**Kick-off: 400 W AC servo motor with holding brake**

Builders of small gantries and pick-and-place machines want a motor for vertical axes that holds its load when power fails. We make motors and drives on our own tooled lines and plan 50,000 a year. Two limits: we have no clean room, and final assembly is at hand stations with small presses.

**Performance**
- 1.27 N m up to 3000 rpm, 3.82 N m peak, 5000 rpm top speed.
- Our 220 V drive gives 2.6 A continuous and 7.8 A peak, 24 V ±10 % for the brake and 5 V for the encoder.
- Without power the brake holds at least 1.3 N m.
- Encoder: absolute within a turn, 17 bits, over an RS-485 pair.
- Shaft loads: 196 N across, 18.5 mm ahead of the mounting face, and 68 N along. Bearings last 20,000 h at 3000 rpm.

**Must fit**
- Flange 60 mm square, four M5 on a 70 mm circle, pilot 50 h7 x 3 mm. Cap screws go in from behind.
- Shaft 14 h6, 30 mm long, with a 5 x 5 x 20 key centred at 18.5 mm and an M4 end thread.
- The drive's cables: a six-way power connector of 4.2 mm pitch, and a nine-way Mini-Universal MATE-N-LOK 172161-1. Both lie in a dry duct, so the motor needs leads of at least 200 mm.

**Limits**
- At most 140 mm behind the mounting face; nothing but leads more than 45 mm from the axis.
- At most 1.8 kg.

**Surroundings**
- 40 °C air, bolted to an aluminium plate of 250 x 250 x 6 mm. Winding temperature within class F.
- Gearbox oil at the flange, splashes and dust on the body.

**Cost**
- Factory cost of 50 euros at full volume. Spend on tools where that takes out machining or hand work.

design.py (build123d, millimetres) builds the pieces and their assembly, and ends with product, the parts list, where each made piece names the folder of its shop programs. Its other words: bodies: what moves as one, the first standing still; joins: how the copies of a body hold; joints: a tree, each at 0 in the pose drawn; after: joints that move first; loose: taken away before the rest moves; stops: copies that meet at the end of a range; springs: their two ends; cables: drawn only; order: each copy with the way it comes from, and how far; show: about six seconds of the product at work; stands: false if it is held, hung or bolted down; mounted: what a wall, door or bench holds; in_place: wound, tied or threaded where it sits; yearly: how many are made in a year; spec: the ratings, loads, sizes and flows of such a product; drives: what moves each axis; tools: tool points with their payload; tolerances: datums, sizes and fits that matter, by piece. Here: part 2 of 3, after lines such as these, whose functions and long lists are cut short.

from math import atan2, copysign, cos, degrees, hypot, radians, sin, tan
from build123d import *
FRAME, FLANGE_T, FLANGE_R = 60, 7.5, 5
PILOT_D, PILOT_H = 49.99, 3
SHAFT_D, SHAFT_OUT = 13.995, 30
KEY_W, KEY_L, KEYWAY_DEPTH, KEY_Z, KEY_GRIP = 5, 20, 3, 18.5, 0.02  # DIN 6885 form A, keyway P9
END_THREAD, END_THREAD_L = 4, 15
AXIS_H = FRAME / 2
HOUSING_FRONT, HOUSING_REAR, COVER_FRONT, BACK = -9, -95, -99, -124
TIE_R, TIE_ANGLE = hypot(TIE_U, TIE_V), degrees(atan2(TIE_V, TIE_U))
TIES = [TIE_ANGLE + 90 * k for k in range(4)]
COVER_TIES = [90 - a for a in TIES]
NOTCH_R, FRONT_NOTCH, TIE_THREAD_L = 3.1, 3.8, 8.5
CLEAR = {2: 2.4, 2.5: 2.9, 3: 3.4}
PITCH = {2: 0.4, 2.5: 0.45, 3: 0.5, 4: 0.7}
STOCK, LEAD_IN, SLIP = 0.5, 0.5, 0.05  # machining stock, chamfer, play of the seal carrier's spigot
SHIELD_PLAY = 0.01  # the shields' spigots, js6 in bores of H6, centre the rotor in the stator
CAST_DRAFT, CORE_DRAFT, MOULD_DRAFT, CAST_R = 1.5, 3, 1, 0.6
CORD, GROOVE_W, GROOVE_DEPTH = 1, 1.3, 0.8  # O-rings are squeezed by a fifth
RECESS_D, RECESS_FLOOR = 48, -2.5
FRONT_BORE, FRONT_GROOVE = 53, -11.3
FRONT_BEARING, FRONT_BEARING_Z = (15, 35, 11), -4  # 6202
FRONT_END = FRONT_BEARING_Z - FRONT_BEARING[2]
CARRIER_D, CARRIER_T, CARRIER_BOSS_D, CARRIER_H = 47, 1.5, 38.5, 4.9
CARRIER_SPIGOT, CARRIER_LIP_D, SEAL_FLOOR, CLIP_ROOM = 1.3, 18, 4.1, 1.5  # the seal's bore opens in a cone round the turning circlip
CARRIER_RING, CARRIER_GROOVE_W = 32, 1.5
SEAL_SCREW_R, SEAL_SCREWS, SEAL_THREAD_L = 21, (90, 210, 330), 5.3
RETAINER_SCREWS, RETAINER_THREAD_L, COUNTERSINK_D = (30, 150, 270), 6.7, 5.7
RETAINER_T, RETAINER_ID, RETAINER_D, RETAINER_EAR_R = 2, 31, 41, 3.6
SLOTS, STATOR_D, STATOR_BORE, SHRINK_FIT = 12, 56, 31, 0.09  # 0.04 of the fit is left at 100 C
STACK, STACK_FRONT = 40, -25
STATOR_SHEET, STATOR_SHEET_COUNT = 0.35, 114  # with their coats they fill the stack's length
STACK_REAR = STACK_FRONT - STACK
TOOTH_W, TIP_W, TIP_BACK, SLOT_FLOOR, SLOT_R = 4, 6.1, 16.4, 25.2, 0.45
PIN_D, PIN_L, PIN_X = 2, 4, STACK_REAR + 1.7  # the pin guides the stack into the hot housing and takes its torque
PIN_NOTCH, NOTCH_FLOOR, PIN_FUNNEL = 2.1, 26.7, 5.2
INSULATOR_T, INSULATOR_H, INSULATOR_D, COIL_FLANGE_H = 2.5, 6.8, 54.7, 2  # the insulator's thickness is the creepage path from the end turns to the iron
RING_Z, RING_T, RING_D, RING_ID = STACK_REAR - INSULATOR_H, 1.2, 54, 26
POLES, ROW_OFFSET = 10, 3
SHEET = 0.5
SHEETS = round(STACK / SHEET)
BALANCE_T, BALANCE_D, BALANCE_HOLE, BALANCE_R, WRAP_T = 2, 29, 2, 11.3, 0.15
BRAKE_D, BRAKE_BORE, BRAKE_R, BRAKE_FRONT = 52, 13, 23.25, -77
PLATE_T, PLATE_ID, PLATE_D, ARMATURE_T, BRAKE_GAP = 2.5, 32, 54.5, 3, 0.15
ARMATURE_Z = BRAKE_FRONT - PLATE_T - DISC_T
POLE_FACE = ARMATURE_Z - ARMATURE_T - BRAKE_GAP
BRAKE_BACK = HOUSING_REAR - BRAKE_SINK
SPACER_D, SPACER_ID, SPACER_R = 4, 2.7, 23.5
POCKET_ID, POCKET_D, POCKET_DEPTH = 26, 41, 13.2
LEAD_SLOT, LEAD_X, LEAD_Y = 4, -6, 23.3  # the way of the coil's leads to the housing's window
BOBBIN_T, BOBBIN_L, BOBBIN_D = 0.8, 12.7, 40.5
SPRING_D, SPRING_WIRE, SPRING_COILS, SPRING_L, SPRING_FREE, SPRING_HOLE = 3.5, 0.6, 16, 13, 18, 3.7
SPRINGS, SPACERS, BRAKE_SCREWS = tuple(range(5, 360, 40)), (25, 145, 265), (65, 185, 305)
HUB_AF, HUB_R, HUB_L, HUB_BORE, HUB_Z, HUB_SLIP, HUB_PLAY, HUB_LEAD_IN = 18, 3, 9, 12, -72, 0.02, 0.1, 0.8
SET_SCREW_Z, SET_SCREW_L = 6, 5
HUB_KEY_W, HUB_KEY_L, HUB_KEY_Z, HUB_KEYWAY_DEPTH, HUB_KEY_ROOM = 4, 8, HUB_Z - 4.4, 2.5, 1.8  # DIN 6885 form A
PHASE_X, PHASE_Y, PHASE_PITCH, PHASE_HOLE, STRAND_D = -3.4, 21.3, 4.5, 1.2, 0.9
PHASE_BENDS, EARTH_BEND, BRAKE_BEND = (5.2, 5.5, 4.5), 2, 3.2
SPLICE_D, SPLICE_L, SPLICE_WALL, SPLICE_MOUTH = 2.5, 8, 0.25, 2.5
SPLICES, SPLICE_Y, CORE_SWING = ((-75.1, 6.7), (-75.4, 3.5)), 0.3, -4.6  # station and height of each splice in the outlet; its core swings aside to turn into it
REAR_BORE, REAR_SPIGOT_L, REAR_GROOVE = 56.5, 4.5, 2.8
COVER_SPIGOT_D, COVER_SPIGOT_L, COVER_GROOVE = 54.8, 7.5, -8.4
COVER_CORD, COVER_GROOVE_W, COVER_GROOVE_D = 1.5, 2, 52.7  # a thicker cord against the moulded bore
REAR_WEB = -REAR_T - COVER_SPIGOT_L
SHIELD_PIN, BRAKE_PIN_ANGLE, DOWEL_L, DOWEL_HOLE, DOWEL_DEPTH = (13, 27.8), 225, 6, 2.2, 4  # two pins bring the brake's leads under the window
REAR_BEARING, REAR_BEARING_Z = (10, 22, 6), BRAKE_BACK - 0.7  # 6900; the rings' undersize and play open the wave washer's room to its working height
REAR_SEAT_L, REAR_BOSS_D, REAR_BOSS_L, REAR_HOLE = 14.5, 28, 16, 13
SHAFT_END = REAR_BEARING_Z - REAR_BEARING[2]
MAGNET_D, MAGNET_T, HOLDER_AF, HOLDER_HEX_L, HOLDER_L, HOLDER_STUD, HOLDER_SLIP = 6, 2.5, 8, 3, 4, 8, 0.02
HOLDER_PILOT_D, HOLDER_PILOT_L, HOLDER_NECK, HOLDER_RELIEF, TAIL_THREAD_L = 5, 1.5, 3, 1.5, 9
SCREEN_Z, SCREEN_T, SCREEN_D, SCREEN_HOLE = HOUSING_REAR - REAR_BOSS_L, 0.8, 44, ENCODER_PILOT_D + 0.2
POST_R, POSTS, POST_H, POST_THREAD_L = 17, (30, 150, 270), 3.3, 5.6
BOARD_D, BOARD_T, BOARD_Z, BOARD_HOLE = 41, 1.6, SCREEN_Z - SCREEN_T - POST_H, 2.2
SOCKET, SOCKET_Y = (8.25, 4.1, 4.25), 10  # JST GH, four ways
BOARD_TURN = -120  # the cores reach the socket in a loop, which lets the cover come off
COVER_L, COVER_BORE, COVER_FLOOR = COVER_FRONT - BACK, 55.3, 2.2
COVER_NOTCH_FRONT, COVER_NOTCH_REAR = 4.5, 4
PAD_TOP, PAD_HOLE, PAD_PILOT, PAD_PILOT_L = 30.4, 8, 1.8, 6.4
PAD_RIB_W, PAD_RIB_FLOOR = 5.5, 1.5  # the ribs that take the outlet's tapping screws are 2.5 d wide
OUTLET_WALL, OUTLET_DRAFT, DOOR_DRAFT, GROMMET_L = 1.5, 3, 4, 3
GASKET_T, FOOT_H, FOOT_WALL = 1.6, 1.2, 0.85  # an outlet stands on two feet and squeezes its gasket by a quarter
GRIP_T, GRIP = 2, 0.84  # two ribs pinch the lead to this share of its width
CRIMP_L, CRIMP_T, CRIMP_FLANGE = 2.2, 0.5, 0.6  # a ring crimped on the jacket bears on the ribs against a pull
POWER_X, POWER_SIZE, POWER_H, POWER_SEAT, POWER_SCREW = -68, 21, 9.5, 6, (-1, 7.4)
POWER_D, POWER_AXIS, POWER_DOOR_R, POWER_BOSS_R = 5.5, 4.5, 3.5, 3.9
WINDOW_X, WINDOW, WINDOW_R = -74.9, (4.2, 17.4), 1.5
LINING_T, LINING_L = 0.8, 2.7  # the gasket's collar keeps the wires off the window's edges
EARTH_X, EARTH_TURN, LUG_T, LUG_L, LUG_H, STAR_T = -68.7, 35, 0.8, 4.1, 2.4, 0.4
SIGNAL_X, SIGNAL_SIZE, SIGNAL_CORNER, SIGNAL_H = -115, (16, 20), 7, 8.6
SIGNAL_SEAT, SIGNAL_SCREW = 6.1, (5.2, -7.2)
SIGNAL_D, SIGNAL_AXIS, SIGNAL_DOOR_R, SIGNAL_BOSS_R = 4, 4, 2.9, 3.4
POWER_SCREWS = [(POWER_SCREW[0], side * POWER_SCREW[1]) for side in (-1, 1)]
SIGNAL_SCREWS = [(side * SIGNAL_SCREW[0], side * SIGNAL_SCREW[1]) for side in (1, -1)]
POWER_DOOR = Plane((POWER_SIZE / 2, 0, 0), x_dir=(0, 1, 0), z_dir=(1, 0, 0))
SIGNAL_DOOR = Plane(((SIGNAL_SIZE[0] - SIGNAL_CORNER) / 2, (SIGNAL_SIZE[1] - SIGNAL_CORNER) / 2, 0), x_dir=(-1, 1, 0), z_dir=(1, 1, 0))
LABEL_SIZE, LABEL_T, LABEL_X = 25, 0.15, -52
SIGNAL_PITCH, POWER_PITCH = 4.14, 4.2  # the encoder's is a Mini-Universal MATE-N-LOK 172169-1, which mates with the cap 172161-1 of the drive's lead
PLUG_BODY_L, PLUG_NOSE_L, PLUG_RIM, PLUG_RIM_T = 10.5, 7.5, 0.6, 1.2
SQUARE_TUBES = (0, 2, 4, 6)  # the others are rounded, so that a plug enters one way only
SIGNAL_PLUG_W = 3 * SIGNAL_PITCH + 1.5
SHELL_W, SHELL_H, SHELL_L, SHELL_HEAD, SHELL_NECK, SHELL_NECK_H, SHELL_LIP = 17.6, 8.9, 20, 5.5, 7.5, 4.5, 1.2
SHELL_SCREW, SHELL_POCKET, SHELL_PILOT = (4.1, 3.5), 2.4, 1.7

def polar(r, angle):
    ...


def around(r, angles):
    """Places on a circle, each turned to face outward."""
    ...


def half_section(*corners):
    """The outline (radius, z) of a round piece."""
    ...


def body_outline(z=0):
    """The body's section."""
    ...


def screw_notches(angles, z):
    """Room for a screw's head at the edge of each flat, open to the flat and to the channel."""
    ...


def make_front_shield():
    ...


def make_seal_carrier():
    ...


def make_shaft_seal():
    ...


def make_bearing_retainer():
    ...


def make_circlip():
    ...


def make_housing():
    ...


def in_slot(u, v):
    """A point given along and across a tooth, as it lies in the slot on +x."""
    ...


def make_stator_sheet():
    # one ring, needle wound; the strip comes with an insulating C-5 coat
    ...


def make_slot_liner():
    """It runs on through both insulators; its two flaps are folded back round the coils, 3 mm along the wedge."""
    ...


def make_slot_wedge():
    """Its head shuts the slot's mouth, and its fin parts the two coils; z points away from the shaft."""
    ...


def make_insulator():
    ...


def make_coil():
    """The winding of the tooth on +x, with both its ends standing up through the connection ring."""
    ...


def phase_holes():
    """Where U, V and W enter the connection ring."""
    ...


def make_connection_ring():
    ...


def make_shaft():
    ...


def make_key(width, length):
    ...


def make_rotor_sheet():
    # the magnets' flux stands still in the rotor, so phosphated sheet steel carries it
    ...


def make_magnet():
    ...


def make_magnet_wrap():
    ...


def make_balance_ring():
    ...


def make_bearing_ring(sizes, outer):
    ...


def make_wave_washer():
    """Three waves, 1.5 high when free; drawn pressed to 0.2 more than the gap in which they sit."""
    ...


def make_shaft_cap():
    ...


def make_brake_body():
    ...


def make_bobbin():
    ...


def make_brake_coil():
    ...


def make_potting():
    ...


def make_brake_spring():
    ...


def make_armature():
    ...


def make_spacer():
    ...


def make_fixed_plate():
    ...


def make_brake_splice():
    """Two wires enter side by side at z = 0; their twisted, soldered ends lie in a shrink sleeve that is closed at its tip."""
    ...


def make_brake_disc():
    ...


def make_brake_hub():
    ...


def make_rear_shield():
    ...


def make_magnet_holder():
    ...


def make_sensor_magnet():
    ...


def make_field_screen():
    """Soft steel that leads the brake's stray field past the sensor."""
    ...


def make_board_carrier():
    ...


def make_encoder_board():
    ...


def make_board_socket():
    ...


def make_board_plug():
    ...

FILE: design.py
COVER_PAD = Plane((0, PAD_TOP, SIGNAL_X - COVER_FRONT), x_dir=(0, 0, 1), z_dir=(0, 1, 0))


def cover_blank():
    with BuildPart() as blank:
        extrude(body_outline(), amount=-COVER_L, taper=MOULD_DRAFT)
        fillet(blank.edges().group_by(Axis.Z)[0], 0.6)
    return blank.part


def cover_room():
    """The room inside the cover, with a rib for each of the outlet's screws, and the holes in its corners."""
    depth, lean = COVER_L - COVER_FLOOR, tan(radians(MOULD_DRAFT))
    with BuildPart() as room:
        revolve(half_section((0, 0), (COVER_BORE / 2 + LEAD_IN, 0), (COVER_BORE / 2, -LEAD_IN), (COVER_BORE / 2 - depth * lean, -depth, 1), (0, -depth)), Axis.Z)
        for x, y in SIGNAL_SCREWS:
            with BuildSketch(Plane.XY.offset(-depth)):
                with Locations((y, PAD_TOP - PAD_PILOT_L - PAD_RIB_FLOOR)):
                    RectangleRounded(PAD_RIB_W, 10, 1.5, align=(Align.CENTER, Align.MIN))
            extrude(amount=depth + COVER_PAD.origin.Z + x + PAD_RIB_W / 2, taper=MOULD_DRAFT, mode=Mode.SUBTRACT)
        with around(TIE_R, COVER_TIES):
            Cone(CLEAR[3] / 2 - 0.05, CLEAR[3] / 2 + 0.15, COVER_L - COVER_NOTCH_REAR, align=(Align.CENTER, Align.CENTER, Align.MAX))
        with around(TIE_R, TIES):
            Cone(1.5, 1.8, depth, align=(Align.CENTER, Align.CENTER, Align.MAX))
        extrude(screw_notches(TIES, 0), amount=-COVER_NOTCH_FRONT, taper=CORE_DRAFT)
    return room.part


def make_cover():
    with BuildPart() as cover:
        add(cover_blank())
        extrude(signal_outline(COVER_PAD), amount=-1.5)
        add(cover_room(), mode=Mode.SUBTRACT)
        extrude(screw_notches(COVER_TIES, -COVER_L), amount=COVER_NOTCH_REAR, taper=MOULD_DRAFT, mode=Mode.SUBTRACT)
        add(pad_holes(), mode=Mode.SUBTRACT)
    return cover.part


def pad_holes():
    with BuildPart() as holes:
        with Locations(COVER_PAD):
            Cylinder(PAD_HOLE / 2, 4, align=(Align.CENTER, Align.CENTER, Align.MAX))
            with Locations(*SIGNAL_SCREWS):
                Cylinder(PAD_PILOT / 2, PAD_PILOT_L, align=(Align.CENTER, Align.CENTER, Align.MAX))
                Cone(PAD_PILOT / 2, CLEAR[2] / 2, LEAD_IN, align=(Align.CENTER, Align.CENTER, Align.MAX))  # the first thread doesn't chip the pad
    return holes.part


# ---------------------------------------------------------------- outlets and plugs

def power_outline(plane=Plane.XY, inset=0):
    with BuildSketch(plane) as outline:
        RectangleRounded(POWER_SIZE - 2 * inset, POWER_SIZE - 2 * inset, 1.2)
    return outline.sketch


def signal_outline(plane=Plane.XY, inset=0):
    x, y = SIGNAL_SIZE[0] / 2 - inset, SIGNAL_SIZE[1] / 2 - inset
    corner = SIGNAL_CORNER - inset * (2 - 2 ** 0.5)
    with BuildSketch(plane) as outline:
        Polygon((-x, -y), (x, -y), (x, y - corner), (x - corner, y), (-x, y), align=None)
        fillet(outline.vertices(), 1.2)
    return outline.sketch


def door_outline(plane, axis, radius):
    """The arch in an outlet's wall that holds the grommet."""
    foot = radius + axis * tan(radians(DOOR_DRAFT))
    spring = Vector(polar(radius, DOOR_DRAFT)) + Vector(0, axis)
    with BuildSketch(plane) as outline:
        with BuildLine():
            Polyline((-spring.X, spring.Y), (-foot, 0), (foot, 0), spring)
            ThreePointArc(spring, (0, axis + radius), (-spring.X, spring.Y))
        make_face()
    return outline.sketch


def screw_bays(screws, radius, z):
    """A bay round each of an outlet's screws, open to the side or corner that the screw is near."""
    with BuildSketch(Plane.XY.offset(z)) as bays:
        for x, y in screws:
            reach_x, reach_y = copysign(3, x) * (abs(x) > radius), copysign(3, y)
            with Locations((x + reach_x, y + reach_y)):
                RectangleRounded(2 * (radius + abs(reach_x)), 2 * (radius + abs(reach_y)), radius - 0.1)
    return bays.sketch


def outlet_room(outline, height, seat, screws, boss_r, clear, door, axis, door_r, lead_d):
    """The room inside an outlet, its arch, two ribs that back the grommet and grip the lead, and its screw holes."""
    with BuildPart() as room:
        extrude(outline(inset=OUTLET_WALL), amount=height - OUTLET_WALL + 0.1, taper=OUTLET_DRAFT)
        extrude(screw_bays(screws, boss_r, height), amount=-height, taper=1.5, mode=Mode.SUBTRACT)
        fillet(room.edges().group_by(Axis.Z)[-1], 0.4)
        with BuildSketch(Plane(door.offset(-GROMMET_L - GRIP_T / 2).origin + (0, 0, height), x_dir=door.x_dir, z_dir=(0, 0, 1))):
            Rectangle(POWER_SIZE, GRIP_T)
        extrude(amount=-height, taper=0.6, mode=Mode.SUBTRACT)
        jaw, top = GRIP * lead_d / 2, axis + lead_d / 2 + 0.4
        with BuildSketch(door.offset(-GROMMET_L)):  # the gap between the ribs, with a lead-in
            Polygon((jaw + 1, 0), (jaw + 0.05, 2), (jaw - 0.05, top), (0.05 - jaw, top), (-jaw - 0.05, 2), (-jaw - 1, 0), align=None)
        extrude(amount=-GRIP_T - 0.1)
        extrude(door_outline(door.offset(1), axis, door_r), amount=-GROMMET_L - 1)
        with Locations((0, 0, -FOOT_H)), Locations(*screws):
            Cone(clear / 2 + 0.1, clear / 2 - 0.05, FOOT_H + seat, align=(Align.CENTER, Align.CENTER, Align.MIN))
    return room.part


def power_room():
    return outlet_room(power_outline, POWER_H, POWER_SEAT, POWER_SCREWS, POWER_BOSS_R, CLEAR[2.5], POWER_DOOR, POWER_AXIS, POWER_DOOR_R, POWER_D)


def signal_room():
    return outlet_room(signal_outline, SIGNAL_H, SIGNAL_SEAT, SIGNAL_SCREWS, SIGNAL_BOSS_R, CLEAR[2], SIGNAL_DOOR, SIGNAL_AXIS, SIGNAL_DOOR_R, SIGNAL_D)


def make_power_outlet():
    with BuildPart() as outlet:
        extrude(power_outline(), amount=POWER_H, taper=OUTLET_DRAFT)
        fillet(outlet.edges().group_by(Axis.Z)[-1], 0.5)
        extrude(screw_bays(POWER_SCREWS, 3, POWER_H), amount=POWER_SEAT - POWER_H, taper=4, mode=Mode.SUBTRACT)
        with Locations(*POWER_SCREWS):
            Cylinder(CLEAR[2.5] / 2 + FOOT_WALL, FOOT_H, align=(Align.CENTER, Align.CENTER, Align.MAX))
        add(power_room(), mode=Mode.SUBTRACT)
    return outlet.part


def make_signal_outlet():
    with BuildPart() as outlet:
        extrude(signal_outline(), amount=SIGNAL_H, taper=OUTLET_DRAFT)
        fillet(outlet.edges().group_by(Axis.Z)[-1], 0.5)
        extrude(screw_bays(SIGNAL_SCREWS, 2.5, SIGNAL_H), amount=SIGNAL_SEAT - SIGNAL_H, taper=5, mode=Mode.SUBTRACT)
        with Locations(*SIGNAL_SCREWS):
            Cylinder(CLEAR[2] / 2 + FOOT_WALL, FOOT_H, align=(Align.CENTER, Align.CENTER, Align.MAX))
        add(signal_room(), mode=Mode.SUBTRACT)
    return outlet.part


def gasket(outline, screws, boss_r, clear, door, door_r):
    """The outlet's foot print, with a sill under the grommet; it passes inside the two feet."""
    with BuildPart() as frame:
        extrude(outline(), amount=GASKET_T)
        extrude(outline(inset=OUTLET_WALL) - screw_bays(screws, boss_r, 0), amount=GASKET_T, mode=Mode.SUBTRACT)
        with BuildSketch(door):
            Rectangle(2 * door_r + 1.8, GASKET_T, align=(Align.CENTER, Align.MIN))
        extrude(amount=-GROMMET_L)
        extrude(screw_bays(screws, clear / 2 + FOOT_WALL + 0.15, 0), amount=GASKET_T, mode=Mode.SUBTRACT)
    return frame.part


def window_outline(inset=0):
    """The housing's window, as it lies under the power outlet."""
    with BuildSketch() as outline, Locations((WINDOW_X - POWER_X, 0)):
        RectangleRounded(WINDOW[0] - 2 * inset, WINDOW[1] - 2 * inset, WINDOW_R - inset)
    return outline.sketch


def make_power_gasket():
    """A collar lines the housing's window; on the earth lug's side it ends flush with the housing."""
    with BuildPart() as lined:
        add(gasket(power_outline, POWER_SCREWS, POWER_BOSS_R, CLEAR[2.5], POWER_DOOR, POWER_DOOR_R))
        with BuildSketch(), Locations((WINDOW_X - POWER_X - WINDOW_R, 0)):  # the web that carries the collar
            Rectangle(WINDOW[0], POWER_SIZE - 2 * OUTLET_WALL)
        extrude(amount=GASKET_T)
        extrude(window_outline(), amount=-LINING_L)
        chamfer(lined.edges().group_by(Axis.Z)[0], LINING_T / 2)
        extrude(window_outline(LINING_T), amount=LINING_L, both=True, mode=Mode.SUBTRACT)
    return lined.part


def make_signal_gasket():
    return gasket(signal_outline, SIGNAL_SCREWS, SIGNAL_BOSS_R, CLEAR[2], SIGNAL_DOOR, SIGNAL_DOOR_R)


def make_grommet(cable_d, axis, radius):
    """Drawn 0.3 tight on the lead; the gasket presses it up into its arch. y = 0 is the outlet's rim."""
    wall = -OUTLET_WALL - axis * tan(radians(OUTLET_DRAFT)) - 0.15
    with BuildPart() as grommet:
        extrude(door_outline(Plane.XY.offset(-0.3), axis, radius), amount=0.3 - GROMMET_L)
        with BuildSketch(Plane.XY.offset(wall)):  # flange behind the wall, against a pull
            Rectangle(2 * radius + 1.8, axis + 1, align=(Align.CENTER, Align.MIN))
        extrude(amount=-GROMMET_L - wall)
        with Locations((0, axis, -0.3)):
            Cone(radius - 0.05, radius - 0.15, 1, align=(Align.CENTER, Align.CENTER, Align.MIN))
            Hole(cable_d / 2 - 0.15)
    return grommet.part


def make_crimp_ring(lead_d):
    """As closed on the jacket; z = 0 is the face of its flange."""
    bore, flange = GRIP * lead_d / 2, lead_d / 2 + CRIMP_FLANGE
    with BuildPart() as ring:
        revolve(half_section((bore, 0), (flange, 0), (flange, -CRIMP_T), (bore + CRIMP_T, -CRIMP_T), (bore + CRIMP_T, -CRIMP_L), (bore, -CRIMP_L)), Axis.Z)
    return ring.part


def make_serrated_washer():
    """Its teeth cut through the paint."""
    with BuildPart() as washer:
        with BuildSketch():
            Circle(3)
            Circle(1.6, mode=Mode.SUBTRACT)
            with PolarLocations(3, 9):
                Rectangle(1.4, 0.4, mode=Mode.SUBTRACT)
        extrude(amount=STAR_T)
    return washer.part


def make_earth_lug():
    """Its barrel is bent up."""
    with BuildPart() as lug:
        with BuildSketch():
            Circle(2.9)
            with Locations((-LUG_L / 2, 0)):
                SlotCenterToCenter(LUG_L, 2.2)
            Circle(1.6, mode=Mode.SUBTRACT)
        extrude(amount=LUG_T)
        with BuildSketch(), Locations((-LUG_L, 0)):
            Circle(1.05)
            Circle(0.55, mode=Mode.SUBTRACT)
        extrude(amount=LUG_H)
    return lug.part


def make_plug(pitch, columns, rows):
    """A housing with a tube for each contact, some of them keyed, and a latch on +x."""
    wide, high, tube = columns * pitch + 1.5, rows * pitch + 1.5, pitch - 0.4
    with BuildPart() as plug:
        Box(wide, high, PLUG_BODY_L, align=(Align.CENTER, Align.CENTER, Align.MIN))
        Box(wide + 2 * PLUG_RIM, high + 2 * PLUG_RIM, PLUG_RIM_T, align=(Align.CENTER, Align.CENTER, Align.MIN))
        with BuildSketch(Plane.XY.offset(PLUG_BODY_L)):
            for k, place in enumerate(GridLocations(pitch, pitch, columns, rows).local_locations):
                with Locations(place):
                    RectangleRounded(tube, tube, 0.3 if k in SQUARE_TUBES else 1.5)
        extrude(amount=PLUG_NOSE_L)
        with GridLocations(pitch, pitch, columns, rows):
            Hole(contact_d(pitch) / 2)
        with BuildSketch(Plane.XZ):
            with Locations((wide / 2, PLUG_BODY_L)):
                Polygon((0, -2.4), (1.1, -2.4), (1.3, -6), (2.9, -6), (2.9, -5), (2.2, -4.6), (2.2, 5.6), (1.4, 6.8), (0.2, 5), (0.2, 4.4), (1.1, 4.4), (1.1, -0.8), (0, -0.8), align=None)
        extrude(amount=1.8, both=True)
    return plug.part


def contact_d(pitch):
    return pitch - 1.3


def make_contact(pitch):
    with BuildPart() as contact:
        revolve(half_section((0, 0), (contact_d(pitch) / 2, 0), (contact_d(pitch) / 2, 15), (contact_d(pitch) / 2 - 0.3, 15), (contact_d(pitch) / 2 - 0.3, 8), (0, 8)), Axis.Z)
    return contact.part


def shell_room():
    """What one half of the back shell leaves free toward the split: plug, wires, lead and screw holes. Its mouth is at x = 0."""
    body, rim, groove = SIGNAL_PLUG_W / 2 + 0.1, SIGNAL_PLUG_W / 2 + PLUG_RIM + 0.1, SHELL_LIP + PLUG_RIM_T + 0.1
    with BuildPart() as room:
        with BuildSketch():
            Rectangle(2 * SHELL_LIP + 1, 2 * body + 0.2)
        extrude(amount=body, taper=MOULD_DRAFT)
        with BuildSketch():
            with Locations((-(SHELL_LIP + groove) / 2, 0)):
                Rectangle(groove - SHELL_LIP + 0.2, 2 * rim + 0.2)
        extrude(amount=rim, taper=MOULD_DRAFT - 0.2)
        with BuildSketch(Plane.XZ):
            Polygon((-groove + 0.5, 0), (-groove + 0.5, body - 0.3), (-SHELL_HEAD + 0.5, body - 0.3), (SHELL_NECK - SHELL_L + 0.5, SHELL_NECK_H - 1.8), (SHELL_NECK - SHELL_L + 0.4, 0), align=None)
        with BuildPart(mode=Mode.PRIVATE) as sides:
            with BuildSketch():
                Rectangle(2 * SHELL_L, 2 * body - 0.4)
            extrude(amount=rim, taper=MOULD_DRAFT)
        add(extrude(amount=body, both=True, mode=Mode.PRIVATE) & sides.part)
        with BuildSketch(Plane.YZ.offset(-SHELL_L - 1)):  # the saddle squeezes the jacket by a tenth
            Circle(0.9 * SIGNAL_D / 2)
            split(bisect_by=Plane.XZ, keep=Keep.BOTTOM)
        extrude(amount=SHELL_NECK + 2)
        for side, d, depth in ((1, CLEAR[2], SHELL_NECK_H - SHELL_POCKET), (-1, SHELL_PILOT, SHELL_NECK_H)):
            with Locations((SHELL_SCREW[1] - SHELL_L, side * SHELL_SCREW[0])):
                Cylinder(d / 2, depth, align=(Align.CENTER, Align.CENTER, Align.MIN))
    return room.part


def make_shell_half():
    with BuildPart() as shell:
        with BuildSketch():
            with Locations((-SHELL_L / 2, 0)):
                RectangleRounded(SHELL_L, SHELL_W, 0.6)
        extrude(amount=SHELL_H, taper=MOULD_DRAFT)
        with BuildSketch(Plane.XZ):
            Polygon((-SHELL_HEAD, SHELL_H), (SHELL_NECK - SHELL_L, SHELL_NECK_H), (-SHELL_L, SHELL_NECK_H), (-SHELL_L, SHELL_H), align=None)
        extrude(amount=SHELL_W, both=True, mode=Mode.SUBTRACT)
        with BuildSketch(Plane.XY.offset(SHELL_NECK_H)):  # each half takes one screw's head and the other's thread
            with Locations((SHELL_SCREW[1] - SHELL_L, SHELL_SCREW[0])):
                Circle(2.25)
        extrude(amount=-SHELL_POCKET, mode=Mode.SUBTRACT)
        add(shell_room(), mode=Mode.SUBTRACT)
    return shell.part


# ---------------------------------------------------------------- standard parts

def shank(d, length):
    return [(d / 2, 0.12 * d - length), (0.38 * d, -length), (0, -length)]


def make_cap_screw(length, d=3, head=5.5):
    with BuildPart() as screw:
        revolve(half_section((0, d), (head / 2 - 0.25, d), (head / 2, d - 0.3), (head / 2, 0), (d / 2, 0), *shank(d, length)), Axis.Z)
        with BuildSketch(Plane.XY.offset(d)):
            RegularPolygon(1.25, 6, major_radius=False)
        extrude(amount=-1.65, mode=Mode.SUBTRACT)
    return screw.part


def make_pan_screw(d, length):
    head, high = {2: (4, 1.6), 2.2: (4.2, 1.83), 2.5: (5, 2.1), 3: (5.6, 2.4)}[d]
    tip = [(d / 2, 0.8 * d - length), (0.2, -length), (0, -length)] if d == 2.2 else shank(d, length)
    with BuildPart() as screw:
        revolve(half_section((0, high), (0.3 * head, high), (0.44 * head, 0.75 * high), (head / 2, 0.45 * high), (head / 2, 0), (d / 2, 0), *tip), Axis.Z)
        with BuildSketch(Plane.XY.offset(high)):
            Rectangle(0.55 * head, 0.13 * head)
            Rectangle(0.13 * head, 0.55 * head)
        extrude(amount=-0.6 * high, mode=Mode.SUBTRACT)
    return screw.part


def make_countersunk_screw(length, d=2.5, head=5.6):
    with BuildPart() as screw:
        revolve(half_section((0, 0), (head / 2, 0), (d / 2, (d - head) / 2), *shank(d, length)), Axis.Z)
        with BuildSketch():
            RegularPolygon(0.75, 6, major_radius=False)
        extrude(amount=-1.1, mode=Mode.SUBTRACT)
    return screw.part


def make_set_screw(length, d=3):
    with BuildPart() as screw:
        revolve(half_section((0, 0), (d / 2, 0), *shank(d, length)), Axis.Z)
        with BuildSketch():
            RegularPolygon(0.75, 6, major_radius=False)
        extrude(amount=-1.95, mode=Mode.SUBTRACT)
    return screw.part


def make_spring_pin(length):
    with BuildPart() as pin:
        with BuildSketch():
            Circle(PIN_D / 2)
            Circle(PIN_D / 2 - 0.4, mode=Mode.SUBTRACT)
            Rectangle(PIN_D, 0.15, align=(Align.MIN, Align.CENTER), mode=Mode.SUBTRACT)
        extrude(amount=-length)
    return pin.part


def make_o_ring(bore, cord=CORD):
    with BuildPart() as ring:
        Torus((bore + cord) / 2, cord / 2)
    return ring.part


def make_warning_label():
    with BuildPart() as label:
        with BuildSketch():
            RectangleRounded(LABEL_SIZE, LABEL_SIZE, 2)
        extrude(amount=LABEL_T)
    return label.part


# ---------------------------------------------------------------- places

def fore(station, angle=0, r=0):
    """On the shaft's axis, or r beside it, with the piece's z toward the output end."""
    return Plane.YZ.location * Pos(0, AXIS_H, station) * Rot(0, 0, angle) * Pos(r, 0, 0)


def aft(station, angle=0, r=0):
    """The same, with the piece's z toward the rear."""
    return fore(station, angle, r) * Rot(0, 180, 0)


POWER_AT = Pos(POWER_X, 0, FRAME + FOOT_H)
SIGNAL_AT = Pos(SIGNAL_X, 0, AXIS_H + PAD_TOP + FOOT_H)
POWER_EXIT = POWER_AT * POWER_DOOR.location * Pos(0, POWER_AXIS, 0)
SIGNAL_EXIT = SIGNAL_AT * SIGNAL_DOOR.location * Pos(0, SIGNAL_AXIS, 0)
CRIMP_AT = Pos(0, 0, -GROMMET_L - GRIP_T)
JACKET_IN = -GROMMET_L - GRIP_T - CRIMP_L - 0.3  # the jacket runs on through its crimp ring
LUG_AT = Pos(EARTH_X, 0, FRAME + STAR_T) * Rot(0, 0, EARTH_TURN)
SPLICES_AT = [Pos(x, SPLICE_Y, FRAME + FOOT_H + high) * Rot(-90, 0, 0) for x, high in SPLICES]
WEDGE_R = in_slot(TIP_BACK, TIP_W / 2)[0]
ROW_TURNS = (ROW_OFFSET / 2, -ROW_OFFSET / 2)
SOCKET_AT = aft(BOARD_Z - BOARD_T, BOARD_TURN) * Pos(0, SOCKET_Y, 0)
PLUG_TURN, PLUG_LIFT, PLUG_ROLL = 8, 0, 235
SIGNAL_PLUG_AT = Pos(54, 28.5, 12.2) * Rot(0, 0, PLUG_TURN) * Rot(90 - PLUG_LIFT, 0, 0) * Rot(0, 0, PLUG_ROLL)
SHELL_AT = SIGNAL_PLUG_AT * Pos(0, 0, SHELL_LIP + PLUG_RIM_T + 0.05) * Plane((0, 0, 0), x_dir=(0, 0, 1), z_dir=(0, 1, 0)).location
SHELL_HALVES = [SHELL_AT, SHELL_AT * Rot(180, 0, 0)]
SHELL_SEAT = (SHELL_SCREW[1] - SHELL_L, SHELL_SCREW[0], SHELL_NECK_H - SHELL_POCKET)
POWER_PLUG_AT = Pos(-72, 56, 1.5 * POWER_PITCH + 0.75 + PLUG_RIM) * Rot(0, -90, 0)

if __name__ == "__main__":
    stator_sheet, rotor_sheet, magnet, liner, coil = make_stator_sheet(), make_rotor_sheet(), make_magnet(), make_slot_liner(), make_coil()
    insulator, wedge, balance_ring, spring, spacer, dowel = make_insulator(), make_slot_wedge(), make_balance_ring(), make_brake_spring(), make_spacer(), make_spring_pin(DOWEL_L)
    short_screw, front_screw, cover_screw = make_cap_screw(10), make_cap_screw(12), make_cap_screw(30)
    carrier_screw, retainer_screw, plate_screw, board_screw = make_pan_screw(2.5, 6), make_countersunk_screw(8), make_countersunk_screw(14), make_pan_screw(2, 10)
    outlet_screw, tapping_screw, shell_screw = make_pan_screw(2.5, 10), make_pan_screw(2.2, 13), make_pan_screw(2.2, 6.5)
    shell_half, signal_contact, power_contact = make_shell_half(), make_contact(SIGNAL_PITCH), make_contact(POWER_PITCH)
    splice, pocket_floor = make_brake_splice(), POLE_FACE - POCKET_DEPTH

    assembly = Compound(children=[
        fore(HOUSING_FRONT) * make_housing(),  # Housing-1
        Pos(LABEL_X, -FRAME / 2, AXIS_H) * Rot(90, 0, 0) * make_warning_label(),  # Warning label-1
        fore(0) * make_front_shield(),  # Front shield-1
        fore(RECESS_FLOOR) * make_seal_carrier(),  # Seal carrier-1
        aft(RECESS_FLOOR + SEAL_FLOOR) * make_shaft_seal(),  # Shaft seal-1
        fore(RECESS_FLOOR + GROOVE_DEPTH / 2) * make_o_ring(CARRIER_RING),  # Carrier O-ring-1

        fore(FRONT_END) * make_bearing_ring(FRONT_BEARING, True),  # Front bearing outer ring-1
        fore(FRONT_END) * make_bearing_ring(FRONT_BEARING, False),  # Front bearing inner ring-1
        fore(FRONT_BEARING_Z) * make_circlip(),  # Circlip-1
        aft(FRONT_END) * make_bearing_retainer(),  # Bearing retainer-1
        *[aft(FRONT_END - RETAINER_T + 0.05, a, SEAL_SCREW_R) * retainer_screw for a in RETAINER_SCREWS],  # Retainer screw
        fore(FRONT_GROOVE - GROOVE_W / 2) * make_o_ring(51),  # Front O-ring-1
        *[fore(RECESS_FLOOR + CARRIER_T, a, SEAL_SCREW_R) * carrier_screw for a in SEAL_SCREWS],  # Carrier screw
        *[fore(-FRONT_NOTCH, a, TIE_R) * front_screw for a in TIES],  # Front screw
        *[fore(STACK_FRONT - STACK * (k + 1) / STATOR_SHEET_COUNT) * stator_sheet for k in range(STATOR_SHEET_COUNT)],  # Stator sheet
        Pos(PIN_X, 0, AXIS_H + NOTCH_FLOOR + 0.1 + PIN_L) * make_spring_pin(PIN_L),  # Stator pin-1
        *[fore(STACK_REAR - INSULATOR_T, 360 / SLOTS * (k + 0.5)) * liner for k in range(SLOTS)],  # Slot liner
        *[place * insulator for place in (fore(STACK_FRONT), aft(STACK_REAR))],  # Insulator
        *[fore(STACK_FRONT - STACK / 2, 360 / SLOTS * k) * coil for k in range(SLOTS)],  # Stator coil
        *[fore(STACK_FRONT - STACK / 2, 360 / SLOTS * (k + 0.5), WEDGE_R) * Rot(0, 90, 0) * wedge for k in range(SLOTS)],  # Slot wedge
        aft(RING_Z) * make_connection_ring(),  # Connection ring-1
        fore(0) * make_shaft(),  # Shaft-1
        fore(KEY_Z) * Pos(0, SHAFT_D / 2 - KEYWAY_DEPTH) * make_key(KEY_W, KEY_L),  # Key-1
        fore(PILOT_H) * make_shaft_cap(),  # Shaft cap-1
        *[fore(z) * balance_ring for z in (STACK_FRONT, STACK_REAR - BALANCE_T)],  # Balance ring
        *[(fore(STACK_FRONT - SHEET * (k + 1)) if k < SHEETS / 2 else aft(STACK_FRONT - SHEET * k)) * rotor_sheet for k in range(SHEETS)],  # Rotor sheet
        *[fore(STACK_FRONT - STACK / 2 * (row + 1), 360 / POLES * k + ROW_TURNS[row]) * magnet for row in (0, 1) for k in range(POLES)],  # Rotor magnet
        fore(STACK_REAR) * make_magnet_wrap(),  # Magnet wrap-1
        fore(HUB_KEY_Z) * Pos(0, HUB_BORE / 2 - HUB_KEYWAY_DEPTH) * make_key(HUB_KEY_W, HUB_KEY_L),  # Hub key-1
        fore(HUB_Z - HUB_L) * make_brake_hub(),  # Brake hub-1
        fore(HUB_Z - HUB_L + SET_SCREW_Z, 0, (HUB_BORE - HUB_SLIP) / 2 + SET_SCREW_L) * Rot(0, 90, 0) * make_set_screw(SET_SCREW_L),  # Hub set screw-1
        fore(ARMATURE_Z) * make_brake_disc(),  # Brake disc-1
        fore(BRAKE_FRONT - PLATE_T) * make_fixed_plate(),  # Fixed plate-1
        fore(ARMATURE_Z - ARMATURE_T) * make_armature(),  # Armature-1
        *[fore(POLE_FACE, a, SPACER_R) * spacer for a in SPACERS],  # Spacer
        *[fore(BRAKE_FRONT - 0.05, a, SPACER_R) * plate_screw for a in SPACERS],  # Plate screw
        *[fore(ARMATURE_Z - ARMATURE_T - SPRING_L, a, BRAKE_R) * spring for a in SPRINGS],  # Brake spring
        fore(BRAKE_BACK) * make_brake_body(),  # Brake body-1
        fore(pocket_floor) * make_bobbin(),  # Bobbin-1
        fore(pocket_floor) * make_brake_coil(),  # Brake coil-1
        fore(pocket_floor) * make_potting(),  # Potting-1
        *[place * splice for place in SPLICES_AT],  # Brake splice
        fore(HOUSING_REAR) * make_rear_shield(),  # Rear shield-1
        fore(HOUSING_REAR + DOWEL_L / 2) * Pos(*SHIELD_PIN) * dowel,  # Shield pin-1
        fore(BRAKE_BACK + DOWEL_L / 2, BRAKE_PIN_ANGLE, BRAKE_R) * dowel,  # Brake pin-1
        fore(HOUSING_REAR + REAR_GROOVE - GROOVE_W / 2) * make_o_ring(54.5),  # Rear O-ring-1
        fore(HOUSING_REAR + COVER_GROOVE - COVER_GROOVE_W / 2) * make_o_ring(52, COVER_CORD),  # Cover O-ring-1
        aft(REAR_BEARING_Z) * make_bearing_ring(REAR_BEARING, True),  # Rear bearing outer ring-1
        aft(REAR_BEARING_Z) * make_bearing_ring(REAR_BEARING, False),  # Rear bearing inner ring-1
        fore(HOUSING_REAR - REAR_SEAT_L) * make_wave_washer(),  # Wave washer-1
        *[aft(HOUSING_REAR + REAR_WEB, a, BRAKE_R) * short_screw for a in BRAKE_SCREWS],  # Brake screw
        *[aft(COVER_FRONT, a, TIE_R) * short_screw for a in TIES],  # Rear screw
        aft(SHAFT_END) * make_magnet_holder(),  # Magnet holder-1
        aft(SHAFT_END - HOLDER_L + MAGNET_T) * make_sensor_magnet(),  # Sensor magnet-1
        aft(SCREEN_Z) * make_field_screen(),  # Field screen-1
        aft(SCREEN_Z - SCREEN_T) * make_board_carrier(),  # Board carrier-1
        aft(BOARD_Z, BOARD_TURN) * make_encoder_board(),  # Encoder board-1
        SOCKET_AT * make_board_socket(),  # Board socket-1
        SOCKET_AT * make_board_plug(),  # Board plug-1
        *[aft(BOARD_Z - BOARD_T, a, POST_R) * board_screw for a in POSTS],  # Board screw
        fore(COVER_FRONT) * make_cover(),  # Encoder cover-1
        *[aft(BACK + COVER_NOTCH_REAR, a, TIE_R) * cover_screw for a in COVER_TIES],  # Cover screw
        LUG_AT * Pos(0, 0, -STAR_T) * make_serrated_washer(),  # Earth washer-1
        LUG_AT * make_earth_lug(),  # Earth lug-1
        LUG_AT * Pos(0, 0, LUG_T) * make_pan_screw(3, 4),  # Earth screw-1
        POWER_AT * Pos(0, 0, -FOOT_H) * make_power_gasket(),  # Power gasket-1
        POWER_AT * make_power_outlet(),  # Power outlet-1
        POWER_AT * POWER_DOOR.location * make_grommet(POWER_D, POWER_AXIS, POWER_DOOR_R),  # Power grommet-1
        POWER_EXIT * CRIMP_AT * make_crimp_ring(POWER_D),  # Power crimp ring-1
        *[POWER_AT * Pos(x, y, POWER_SEAT) * outlet_screw for x, y in POWER_SCREWS],  # Power outlet screw
        SIGNAL_AT * Pos(0, 0, -FOOT_H) * make_signal_gasket(),  # Encoder gasket-1
        SIGNAL_AT * make_signal_outlet(),  # Encoder outlet-1
        SIGNAL_AT * SIGNAL_DOOR.location * make_grommet(SIGNAL_D, SIGNAL_AXIS, SIGNAL_DOOR_R),  # Encoder grommet-1
        SIGNAL_EXIT * CRIMP_AT * make_crimp_ring(SIGNAL_D),  # Encoder crimp ring-1
        *[SIGNAL_AT * Pos(x, y, SIGNAL_SEAT) * tapping_screw for x, y in SIGNAL_SCREWS],  # Encoder outlet screw
        SIGNAL_PLUG_AT * make_plug(SIGNAL_PITCH, 3, 3),  # Encoder plug-1
        *[SIGNAL_PLUG_AT * place * Pos(0, 0, 2) * signal_contact for place in GridLocations(SIGNAL_PITCH, SIGNAL_PITCH, 3, 3)],  # Encoder contact
        *[half * shell_half for half in SHELL_HALVES],  # Back shell half
        *[half * Pos(*SHELL_SEAT) * shell_screw for half in SHELL_HALVES],  # Shell screw
        POWER_PLUG_AT * make_plug(POWER_PITCH, 3, 2),  # Power plug-1
        *[POWER_PLUG_AT * place * Pos(0, 0, 2) * power_contact for place in GridLocations(POWER_PITCH, POWER_PITCH, 3, 2)],  # Power contact
    ])


# ---------------------------------------------------------------- product

def copies(name, count):
    return [f"{name}-{k + 1}" for k in range(count)]


def made(folder, material, finish, **more):
    return {"folder": folder, "material": material, "finish": finish, **more}


def bought(name, material, finish, grams, **more):
    return {"bought": name, "material": material, "finish": finish, "grams": grams, **more}


def bearing(size):
    """Shielded and greased for life, with the wider play that a tight seat and a hot shaft need."""
    return {"bought": f"BEARING {size} 2Z C3, polyurea grease for 150 C", "material": "bearing steel 100Cr6", "finish": STEEL}


def black(name):
    return {"bought": name, "finish": "blackened steel"}


def put(*names, way, travel=30):
    return {"put": list(names), "from": list(way), "travel": travel}


def point(place, *xyz):
    return [round(v, 2) for v in (place * Pos(*xyz)).position]


def heading(place, *xyz):
    return [round(v, 3) for v in (place * Pos(*xyz)).position - place.position]


def cable(d, finish, points, start, end):
    """A smooth run through the points, which leaves along start and arrives along end."""
    p = [Vector(*q) for q in points]
    ways = [Vector(*start), *[(b - a).normalized() * (c - b).length + (c - b).normalized() * (b - a).length for a, b, c in zip(p, p[1:], p[2:])], Vector(*end)]
    return {"d": d, "finish": finish, "through": [["frame", [round(v, 2) for v in q], [round(v, 3) for v in w.normalized()]] for q, w in zip(p, ways)]}


def bent_cable(d, finish, corners, radius):
    """Straight legs from corner to corner, joined by bends of that radius."""
    p = [Vector(*q) for q in corners]
    ways = [(b - a).normalized() for a, b in zip(p, p[1:])]
    run = [(p[0], ways[0])]
    for corner, before, after in zip(p[1:], ways, ways[1:]):
        leg = radius * tan(radians(before.get_angle(after) / 2))
        run += [(corner - before * leg, before), (corner + after * leg, after)]
    return {"d": d, "finish": finish, "through": [["frame", [round(v, 2) for v in q], [round(v, 3) for v in w]] for q, w in (*run, (p[-1], ways[-1]))]}


FORWARD, REARWARD, UP, DOWN = (1, 0, 0), (-1, 0, 0), (0, 0, 1), (0, 0, -1)
STATOR_SHEETS, ROTOR_SHEETS = copies("Stator sheet", STATOR_SHEET_COUNT), copies("Rotor sheet", SHEETS)
LINERS, WEDGES, COILS, MAGNETS = copies("Slot liner", SLOTS), copies("Slot wedge", SLOTS), copies("Stator coil", SLOTS), copies("Rotor magnet", 2 * POLES)
BLACK, PLASTIC, STEEL = "#1d1d20 paint", "#1d1d20 plastic", "steel"
STATOR_SEAT, FRONT_SEAT_Z, SPIGOT_BAND = [STATOR_D / 2, 0, STACK_FRONT - HOUSING_FRONT - STACK / 2], (FRONT_BEARING_Z + FRONT_END) / 2, [0, 2 * SHIELD_PLAY]
SIGNAL_PLUG, POWER_PLUG = "9-way plug Mini-Universal MATE-N-LOK 172169-1 with crimp contacts, 4.14 mm pitch", "6-way plug with crimp contacts, 2 x 3, 4.2 mm pitch, 600 V 9 A"

# Leads: the power lead is 300 long, the encoder's 260
JACKET_END = point(POWER_EXIT, 0, 0, JACKET_IN)
POWER_TAIL = point(POWER_PLUG_AT, 0, 0, -20)
POWER_RUN = [JACKET_END, point(POWER_EXIT, 0, 0, 1.5), (-47, 0.5, 69.5), (-38, 3, 78), (-27, 6, 84), (-11, 9, 86.3), (7, 11, 87.3), (23.5, 9.5, 89.5), (37, 7, 89.3),
             (48, 4.5, 82.5), (52.5, 4, 71.5), (50, 7, 59.5), (42, 13.5, 47.5), (28.5, 23, 35), (12.5, 33, 21.5), (-3, 42, 10), (-26, 52, 5), POWER_TAIL]
SIGNAL_TAIL = point(SHELL_AT, SHELL_NECK - SHELL_L + 0.5, 0, 0)
SIGNAL_RUN = [point(SIGNAL_EXIT, 0, 0, JACKET_IN), point(SIGNAL_EXIT, 0, 0, 2), (-100, 14.5, 68), (-87.5, 28, 72), (-79, 52, 72.5), (-70, 75, 69), (-52.5, 98, 62), (-28.5, 110.5, 52.5), (-5, 109.5, 45.5),
              (18.5, 97.5, 37.5), (36.5, 80, 27.5), (47, 63, 17.5), point(SHELL_AT, -SHELL_L - 1, 0, 0), SIGNAL_TAIL]

# Supply rails, all from the servo drive in its cabinet:
#   U, V, W  220 V class PWM, 2.6 A rated, 7.8 A peak: power plug 1 to 3, 0.5 mm2 cores (ETFE, 600 V, 150 C) soldered into the connection ring, four coils a phase, star point
#   PE       power plug 4, 0.5 mm2 core, earth lug on the housing, over a washer whose teeth cut through the paint
#   24 V     0.32 A from the drive's brake relay and its suppressor: power plug 5 and 6, 0.3 mm2 cores, two splices in the outlet, the coil's own leads, brake coil
#   5 V      0.1 A, and the RS-485 pair: encoder plug 7, 8, 1 and 4, board plug, encoder board; the braid, which ends on plug 9, isn't drawn
# Fuses, the winding's overload model, the stop button and safe torque off are in the drive; without 24 V the springs shut the brake.
cables = [
    cable(POWER_D, "#1b1b1e rubber", POWER_RUN, FORWARD, REARWARD),
    cable(SIGNAL_D, "#1b1b1e rubber", SIGNAL_RUN, heading(SIGNAL_EXIT, 0, 0, 1), heading(SHELL_AT, 1, 0, 0)),
]
CORE_COLOURS = ("red plastic", "white plastic", "black plastic", "green plastic", "blue plastic", "brown plastic")  # U, V, W, PE, brake
PHASE_CORE, EARTH_CORE, BRAKE_CORE, CORE_ANGLES = 1.3, 1.2, 1, (30, 330, 270, 210, 90, 150)
CORE_STARTS = [Vector(*point(POWER_EXIT, *polar(1.35, angle), JACKET_IN)) for angle in CORE_ANGLES]
PLUG_ENDS = [(point(POWER_PLUG_AT, x / 3, y / 2.5, -20), point(POWER_PLUG_AT, x, y, 2)) for x, y, _ in (place.position for place in GridLocations(POWER_PITCH, POWER_PITCH, 3, 2))]
WINDOW_FRONT = WINDOW_X + WINDOW[0] / 2 - LINING_T
# a phase core ends flat on the ring, with its tinned end bent into the hole; the neutral silicone that covers and holds the joint isn't drawn
for start, hole, bend, colour in zip(CORE_STARTS, phase_holes(), PHASE_BENDS, CORE_COLOURS):
    end, tip = (Vector(*point(aft(RING_Z), *hole, z)) for z in (RING_T + PHASE_CORE / 2, -0.5))
    corner = Vector(WINDOW_FRONT - PHASE_CORE / 2, start.Y, start.Z)
    drop = Vector(0, end.Y - start.Y, end.Z - start.Z).normalized()
    cables.append(bent_cable(PHASE_CORE, colour, [start, corner, Vector(corner.X, end.Y, end.Z) - 5 * drop, end - 1.5 * drop, end], bend))
    cables.append(cable(STRAND_D, "tin", [end, tip], FORWARD, FORWARD))
start, end = CORE_STARTS[3], Vector(*point(LUG_AT, -LUG_L, 0, LUG_H))
cables.append(bent_cable(EARTH_CORE, CORE_COLOURS[3], [start, (end.X, end.Y, start.Z), end], EARTH_BEND))
# each of the brake's cores runs from its contact through the jacket, and meets one of the coil's leads in a splice, which is made above the housing and then laid down
for start, ends, place, y, colour in zip(CORE_STARTS[4:], PLUG_ENDS[4:], SPLICES_AT, (LEAD_X - 0.8, LEAD_X + 0.8), CORE_COLOURS[4:]):
    core_end, lead_end = (Vector(*point(place, side * BRAKE_CORE / 2, 0, SPLICE_MOUTH)) for side in (1, -1))
    coil_x, coil_rim, over = POLE_FACE - 5.5, AXIS_H + ((BOBBIN_D / 2) ** 2 - y ** 2) ** 0.5, AXIS_H + LEAD_Y + 0.7
    core = bent_cable(BRAKE_CORE, colour, [core_end, (core_end.X, CORE_SWING, core_end.Z + 0.3), start - (1, 0, 0), start], BRAKE_BEND)
    core["through"] += cable(BRAKE_CORE, colour, [*[Vector(*q) + start - Vector(*JACKET_END) for q in POWER_RUN[:-1]], *ends], FORWARD, REARWARD)["through"][1:]
    cables.append(core)
    cables.append(bent_cable(BRAKE_CORE, colour, [(coil_x, y, coil_rim), (coil_x, y, over), (WINDOW_X, y, over), (lead_end.X, y, lead_end.Z), lead_end], BRAKE_BEND))
for ends, colour in zip(PLUG_ENDS[:4], CORE_COLOURS):
    cables.append(cable(1.3, colour, ends, REARWARD, REARWARD))
CORE_LOOP = [(-118, 88, 24.5, -90), (-120.2, 79, 20.3, -30), (-120.2, 55, 20, 0), (-120.2, 25, 23, 0), (-120, -5, 24, 0), (-119.2, -27, 20.5, -60)]
# 5 V, 0 V, A and B: colour, cavity of the plug (counted in rows of three from the latch), and the core's place round the lead
SIGNAL_CORES = (("brown plastic", 7, 180), ("blue plastic", 8, 90), ("yellow plastic", 1, 0), ("white plastic", 4, 270))
for k, (colour, cavity, lay) in enumerate(SIGNAL_CORES):
    row, column = divmod(cavity - 1, 3)
    pin, aside = point(SOCKET_AT, 1.25 * (1.5 - k), 6.7 - SOCKET[1] / 2, 2.1), 0.8 * (k - 1.5)
    loop = [point(fore(station, angle, r) * Rot(0, 0, twist), aside, 0, 0) for station, angle, r, twist in CORE_LOOP]
    cables.append(cable(0.7, colour, [point(SIGNAL_EXIT, aside, 0, JACKET_IN), point(SIGNAL_EXIT, aside, -3.5, JACKET_IN - 2.3), *loop, pin], heading(SIGNAL_EXIT, 0, 0, -1), heading(SOCKET_AT, 0, -1, 0)))
    cables.append(cable(0.7, colour, [point(SHELL_AT * Pos(SHELL_NECK - SHELL_L + 0.5, 0, 0) * Rot(lay, 0, 0), 0, 0.8, 0), point(SIGNAL_PLUG_AT, (1 - row) * SIGNAL_PITCH, (column - 1) * SIGNAL_PITCH, 2)],
                        heading(SHELL_AT, 1, 0, 0), heading(SHELL_AT, 1, 0, 0)))

product = {
    "name": "AC servo motor 400 W with holding brake",
    "yearly": 50000,
    "pieces": {
        "Housing": made("housing", "aluminium 6063-T6", BLACK),
        "Front shield": made("front_shield", "aluminium A380", "aluminium", inside=BLACK),
        "Seal carrier": made("seal_carrier", "aluminium A380", BLACK),
        "Bearing retainer": made("bearing_retainer", "steel DC01", "zinc steel"),
        "Stator sheet": made("stator_sheet", "electrical steel M270-35A", STEEL),
        "Insulator": made("insulator", "PPS-GF40", "#2b2724 plastic"),
        "Slot wedge": made("slot_wedge", "PPS-GF40", "#2b2724 plastic"),
        "Connection ring": made("connection_ring", "FR4", "green"),
        "Shaft": made("shaft", "steel C45", STEEL, threads=[{"male": False, "d": END_THREAD, "pitch": PITCH[END_THREAD], "from": [0, 0, SHAFT_END], "to": [0, 0, SHAFT_END + TAIL_THREAD_L]}]),
        "Shaft cap": made("shaft_cap", "LDPE", "#0f7cc4 plastic", flexible=True),
        "Balance ring": made("balance_ring", "aluminium 5052-H32", "aluminium"),
        "Rotor sheet": made("rotor_sheet", "steel DC01", STEEL),
        "Brake hub": made("brake_hub", "sintered steel", STEEL),
        "Brake disc": made("brake_disc", "bakelite", "#5b4330 plastic"),
        "Fixed plate": made("fixed_plate", "steel DC01", "blackened steel"),
        "Armature": made("armature", "steel DC01", "blackened steel"),
        "Spacer": made("spacer", "stainless steel 304", "stainless steel"),
        "Brake spring": made("brake_spring", "spring steel", STEEL),
        "Brake body": made("brake_body", "sintered steel", "blackened steel"),
        "Bobbin": made("bobbin", "PA6-GF30 V0", "#e6e0cc plastic"),
        "Rear shield": made("rear_shield", "aluminium A380", BLACK),
        "Magnet holder": made("magnet_holder", "brass C360", "brass", threads=[{"male": True, "d": END_THREAD, "pitch": PITCH[END_THREAD], "from": [0, 0, -HOLDER_PILOT_L - HOLDER_RELIEF], "to": [0, 0, -HOLDER_STUD]}]),
        "Field screen": made("field_screen", "steel DC01", "zinc steel"),
        "Board carrier": made("board_carrier", "PBT-GF30", "#d9d4c4 plastic"),
        "Encoder board": made("encoder_board", "FR4", "green"),
        "Encoder cover": made("encoder_cover", "PBT-GF30 V0", PLASTIC),
        "Power outlet": made("power_outlet", "PBT-GF30 V0", PLASTIC),
        "Encoder outlet": made("encoder_outlet", "PBT-GF30 V0", PLASTIC),
        "Power grommet": made("power_grommet", "rubber FKM", "black rubber"),
        "Encoder grommet": made("encoder_grommet", "rubber FKM", "black rubber"),
        "Power gasket": made("power_gasket", "rubber FKM", "black rubber"),
        "Encoder gasket": made("encoder_gasket", "rubber FKM", "black rubber"),
        "Back shell half": made("back_shell_half", "PA6", PLASTIC),
        "Stator coil": bought("enamelled copper wire 0.475 mm, grade 2, class F, 60 turns, 220 V 2.6 A", "copper", "copper", 10),
        "Slot liner": bought("slot insulation, polyester DMD laminate 0.2 mm, class F, 36 x 45", "PET", "#efe9d5 plastic", 0.45),
        "Brake coil": bought("enamelled copper wire 0.2 mm, 1285 turns, 24 V 7.6 W", "copper", "copper", 39),
        "Brake splice": bought("soldered wire splice, 2 x 0.3 mm2, in 8 mm of shrink sleeve 2.4/1.2, 175 C", "copper", "black plastic", 0.08),
        "Potting": bought("epoxy potting resin", "epoxy", "#3a2a1a plastic", 0.8),
        "Magnet wrap": bought("glass fibre tape with epoxy, 0.15 mm", "glass fibre", "clear", 1),
        "Rotor magnet": bought("NdFeB arc magnet N42SH, nickel plated, 8.2 x 2.5 x 20", "NdFeB", "nickel", 2.7),
        "Sensor magnet": bought("NdFeB disc magnet N35SH, 6 x 2.5, magnetised across its diameter, nickel plated, 150 C", "NdFeB", "nickel", 0.5),
        "Front bearing outer ring": bearing(6202),
        "Front bearing inner ring": bearing(6202),
        "Rear bearing outer ring": bearing(6900),
        "Rear bearing inner ring": bearing(6900),
        "Wave washer": bought("wave spring washer 17.2 x 21.6 x 0.3, 1.5 free, 30 N at 1.0", "spring steel", "blackened steel", 0.3, flexible=True),
        "Shaft seal": bought("radial shaft seal, single lip, 14 x 22 x 3 FKM", "rubber FKM", "black rubber", 1.4),
        "Circlip": bought("circlip DIN 471 15 x 1", "spring steel", "blackened steel", 0.7, flexible=True),
        "Stator pin": bought("slotted spring pin ISO 8752 2 x 4", "spring steel", "blackened steel", 0.06),
        "Shield pin": bought("slotted spring pin ISO 8752 2 x 6", "spring steel", "blackened steel", 0.09),
        "Brake pin": bought("slotted spring pin ISO 8752 2 x 6", "spring steel", "blackened steel", 0.09),
        "Carrier O-ring": {"bought": f"ORING {CARRIER_RING}x1", "material": "rubber FKM"},
        "Front O-ring": {"bought": "ORING 51x1", "material": "rubber FKM"},
        "Rear O-ring": {"bought": "ORING 54.5x1", "material": "rubber FKM"},
        "Cover O-ring": {"bought": "ORING 52x1.5", "material": "rubber FKM"},
        "Key": bought("parallel key DIN 6885 A 5 x 5 x 20", "steel C45", STEEL, 3.8),
        "Hub key": bought("parallel key DIN 6885 A 4 x 4 x 8", "steel C45", STEEL, 0.9),
        "Earth lug": bought("ring terminal M3, bent 90 degrees, 0.5 mm2, tinned", "copper", "tin", 0.2),
        "Earth washer": bought("serrated lock washer DIN 6798 A 3.2", "spring steel", "zinc steel", 0.06),
        "Power crimp ring": bought("flanged crimp ring for a lead of 5.5", "brass", "nickel", 0.2),
        "Encoder crimp ring": bought("flanged crimp ring for a lead of 4", "brass", "nickel", 0.15),
        "Warning label": bought("self-adhesive polyester label, hot surface, ISO 7010 W017, 25 x 25, 150 C", "PET", "yellow plastic", 0.1),
        "Board socket": bought("JST GH socket SM04B-GHS-TB", "PA6", "#efe8d6 plastic", 0.2),
        "Board plug": bought("JST GH plug GHR-04V-S", "PA6", "white plastic", 0.1),
        "Encoder plug": bought(SIGNAL_PLUG, "PA6", PLASTIC, 2.4),
        "Encoder contact": bought(SIGNAL_PLUG, "brass", "brass", 0.2),
        "Power plug": bought(POWER_PLUG, "PA6", PLASTIC, 1.7),
        "Power contact": bought(POWER_PLUG, "brass", "tin", 0.2),
        # but for the earth screw, machine screws come with a locking coat, which also seals the power outlet's two threads; it isn't drawn
        "Front screw": black("ISO4762 M3x12"),
        "Rear screw": black("ISO4762 M3x10"),
        "Brake screw": black("ISO4762 M3x10"),
        "Cover screw": black("ISO4762 M3x30"),
        "Carrier screw": black("ISO7045 M2.5x6"),
        "Retainer screw": black("ISO10642 M2.5x8"),
        "Hub set screw": black("ISO4026 M3x5"),
        "Plate screw": black("ISO10642 M2.5x14"),
        "Board screw": {"bought": "ISO7045 M2x10"},
        "Earth screw": {"bought": "ISO7045 M3x4"},
        "Power outlet screw": black("ISO7045 M2.5x10"),
        "Encoder outlet screw": black("TAPPING 2.2x13"),
        "Shell screw": black("TAPPING 2.2x6.5"),
    },
    "bodies": {
        "frame": ["Housing-1"],
        "rotor": ["Shaft-1", "Key-1", "Circlip-1", "Hub set screw-1", "Front bearing inner ring-1", "Rear bearing inner ring-1", *copies("Balance ring", 2), *ROTOR_SHEETS, *MAGNETS, "Magnet wrap-1",
                  "Hub key-1", "Brake hub-1", "Brake disc-1", "Magnet holder-1", "Sensor magnet-1"],
        "armature": ["Armature-1"],
        "cap": ["Shaft cap-1"],
    },
    "joins": [
        *[[sheet, "Housing-1", "press"] for sheet in STATOR_SHEETS], ["Stator pin-1", "Housing-1", "press"],
        ["Shield pin-1", "Rear shield-1", "press"], ["Brake pin-1", "Rear shield-1", "press"],
        *[[a, b, "glue"] for stack in (STATOR_SHEETS, ROTOR_SHEETS) for a, b in zip(stack, stack[1:])],  # dots of adhesive, set as the sheets are stacked
        *[[sheet, "Shaft-1", "press"] for sheet in ROTOR_SHEETS + copies("Balance ring", 2)],
        ["Insulator-1", STATOR_SHEETS[0], "glue"], ["Insulator-2", STATOR_SHEETS[-1], "glue"], ["Connection ring-1", "Insulator-2", "glue"],  # dip varnish
        *[[liner, other, "glue"] for others in (COILS, WEDGES) for liner, other in zip(LINERS, others)],
        *[[coil, "Insulator-1", "glue"] for coil in COILS],
        *[[coil, "Connection ring-1", "solder"] for coil in COILS],
        # a magnet is bonded to the forty sheets of its row and to the balance ring beside it, and the wrap to all magnets; one bond of each is named
        *[[magnet, f"Balance ring-{k // POLES + 1}", "glue"] for k, magnet in enumerate(MAGNETS)],
        ["Magnet wrap-1", MAGNETS[0], "glue"],
        *[[piece, "Shaft-1", "press"] for piece in ("Front bearing inner ring-1", "Rear bearing inner ring-1", "Key-1")],
        ["Brake coil-1", "Bobbin-1", "linked"], ["Potting-1", "Bobbin-1", "glue"], ["Potting-1", "Brake body-1", "glue"],
        ["Shaft seal-1", "Seal carrier-1", "press"],
        ["Sensor magnet-1", "Magnet holder-1", "glue"], ["Magnet holder-1", "Shaft-1", "glue"],  # thread locker, as the shaft turns both ways
        ["Board socket-1", "Encoder board-1", "solder"],
        ["Warning label-1", "Housing-1", "glue"],
        ["Board plug-1", "Board socket-1", "press"],  # it latches; the barb isn't drawn
    ],
    "joints": [
        {"name": "shaft", "type": "hinge", "on": "frame", "moves": "rotor", "at": [0, 0, AXIS_H], "axis": FORWARD, "after": {"brake": BRAKE_GAP}},
        {"name": "brake", "type": "slide", "on": "frame", "moves": "armature", "at": [ARMATURE_Z, 0, AXIS_H], "axis": REARWARD, "range": [0, BRAKE_GAP]},
        {"name": "cap", "type": "slide", "on": "rotor", "moves": "cap", "at": [SHAFT_OUT, 0, AXIS_H], "axis": FORWARD, "range": [0, 40], "loose": True},
    ],
    "stops": [{"joint": "brake", "at": 0, "between": ["Armature-1", "Brake disc-1"]}, {"joint": "brake", "at": BRAKE_GAP, "between": ["Armature-1", "Brake body-1"]}],
    "springs": [{"copy": f"Brake spring-{k + 1}", "from": ["frame", point(fore(ARMATURE_Z - ARMATURE_T - SPRING_L, a, BRAKE_R), 0, 0, 0)],
                 "to": ["armature", point(fore(ARMATURE_Z - ARMATURE_T, a, BRAKE_R), 0, 0, 0)]} for k, a in enumerate(SPRINGS)],
    "drives": [{"joint": "shaft", "by": ["Stator coil-1", "Rotor magnet-1"], "rated": 1.27, "peak": 3.82, "speed": 5000 * 6, "brake": True}],
    "tools": [{"on": "Shaft-1", "at": [KEY_Z, 0, AXIS_H], "payload_kg": 20}],  # the 196 N allowed across the shaft
    "stands": False, "mounted": ["Front shield-1"],  # at work it is bolted by its flange
    "cables": cables,
    "order": [
        {"group": "stator", "steps": [
            put(STATOR_SHEETS[0], way=REARWARD),
            *[put(sheet, way=REARWARD, travel=5) for sheet in STATOR_SHEETS[1:]],
            put("Insulator-1", way=FORWARD, travel=10),
            put(*LINERS, way=REARWARD, travel=50),
            put("Insulator-2", way=REARWARD, travel=10),
            {"put": COILS, "in_place": "wound"},
            put(*WEDGES, way=FORWARD, travel=55),
            put("Connection ring-1", way=REARWARD, travel=10)]},  # its three phase holes are masked for the dip
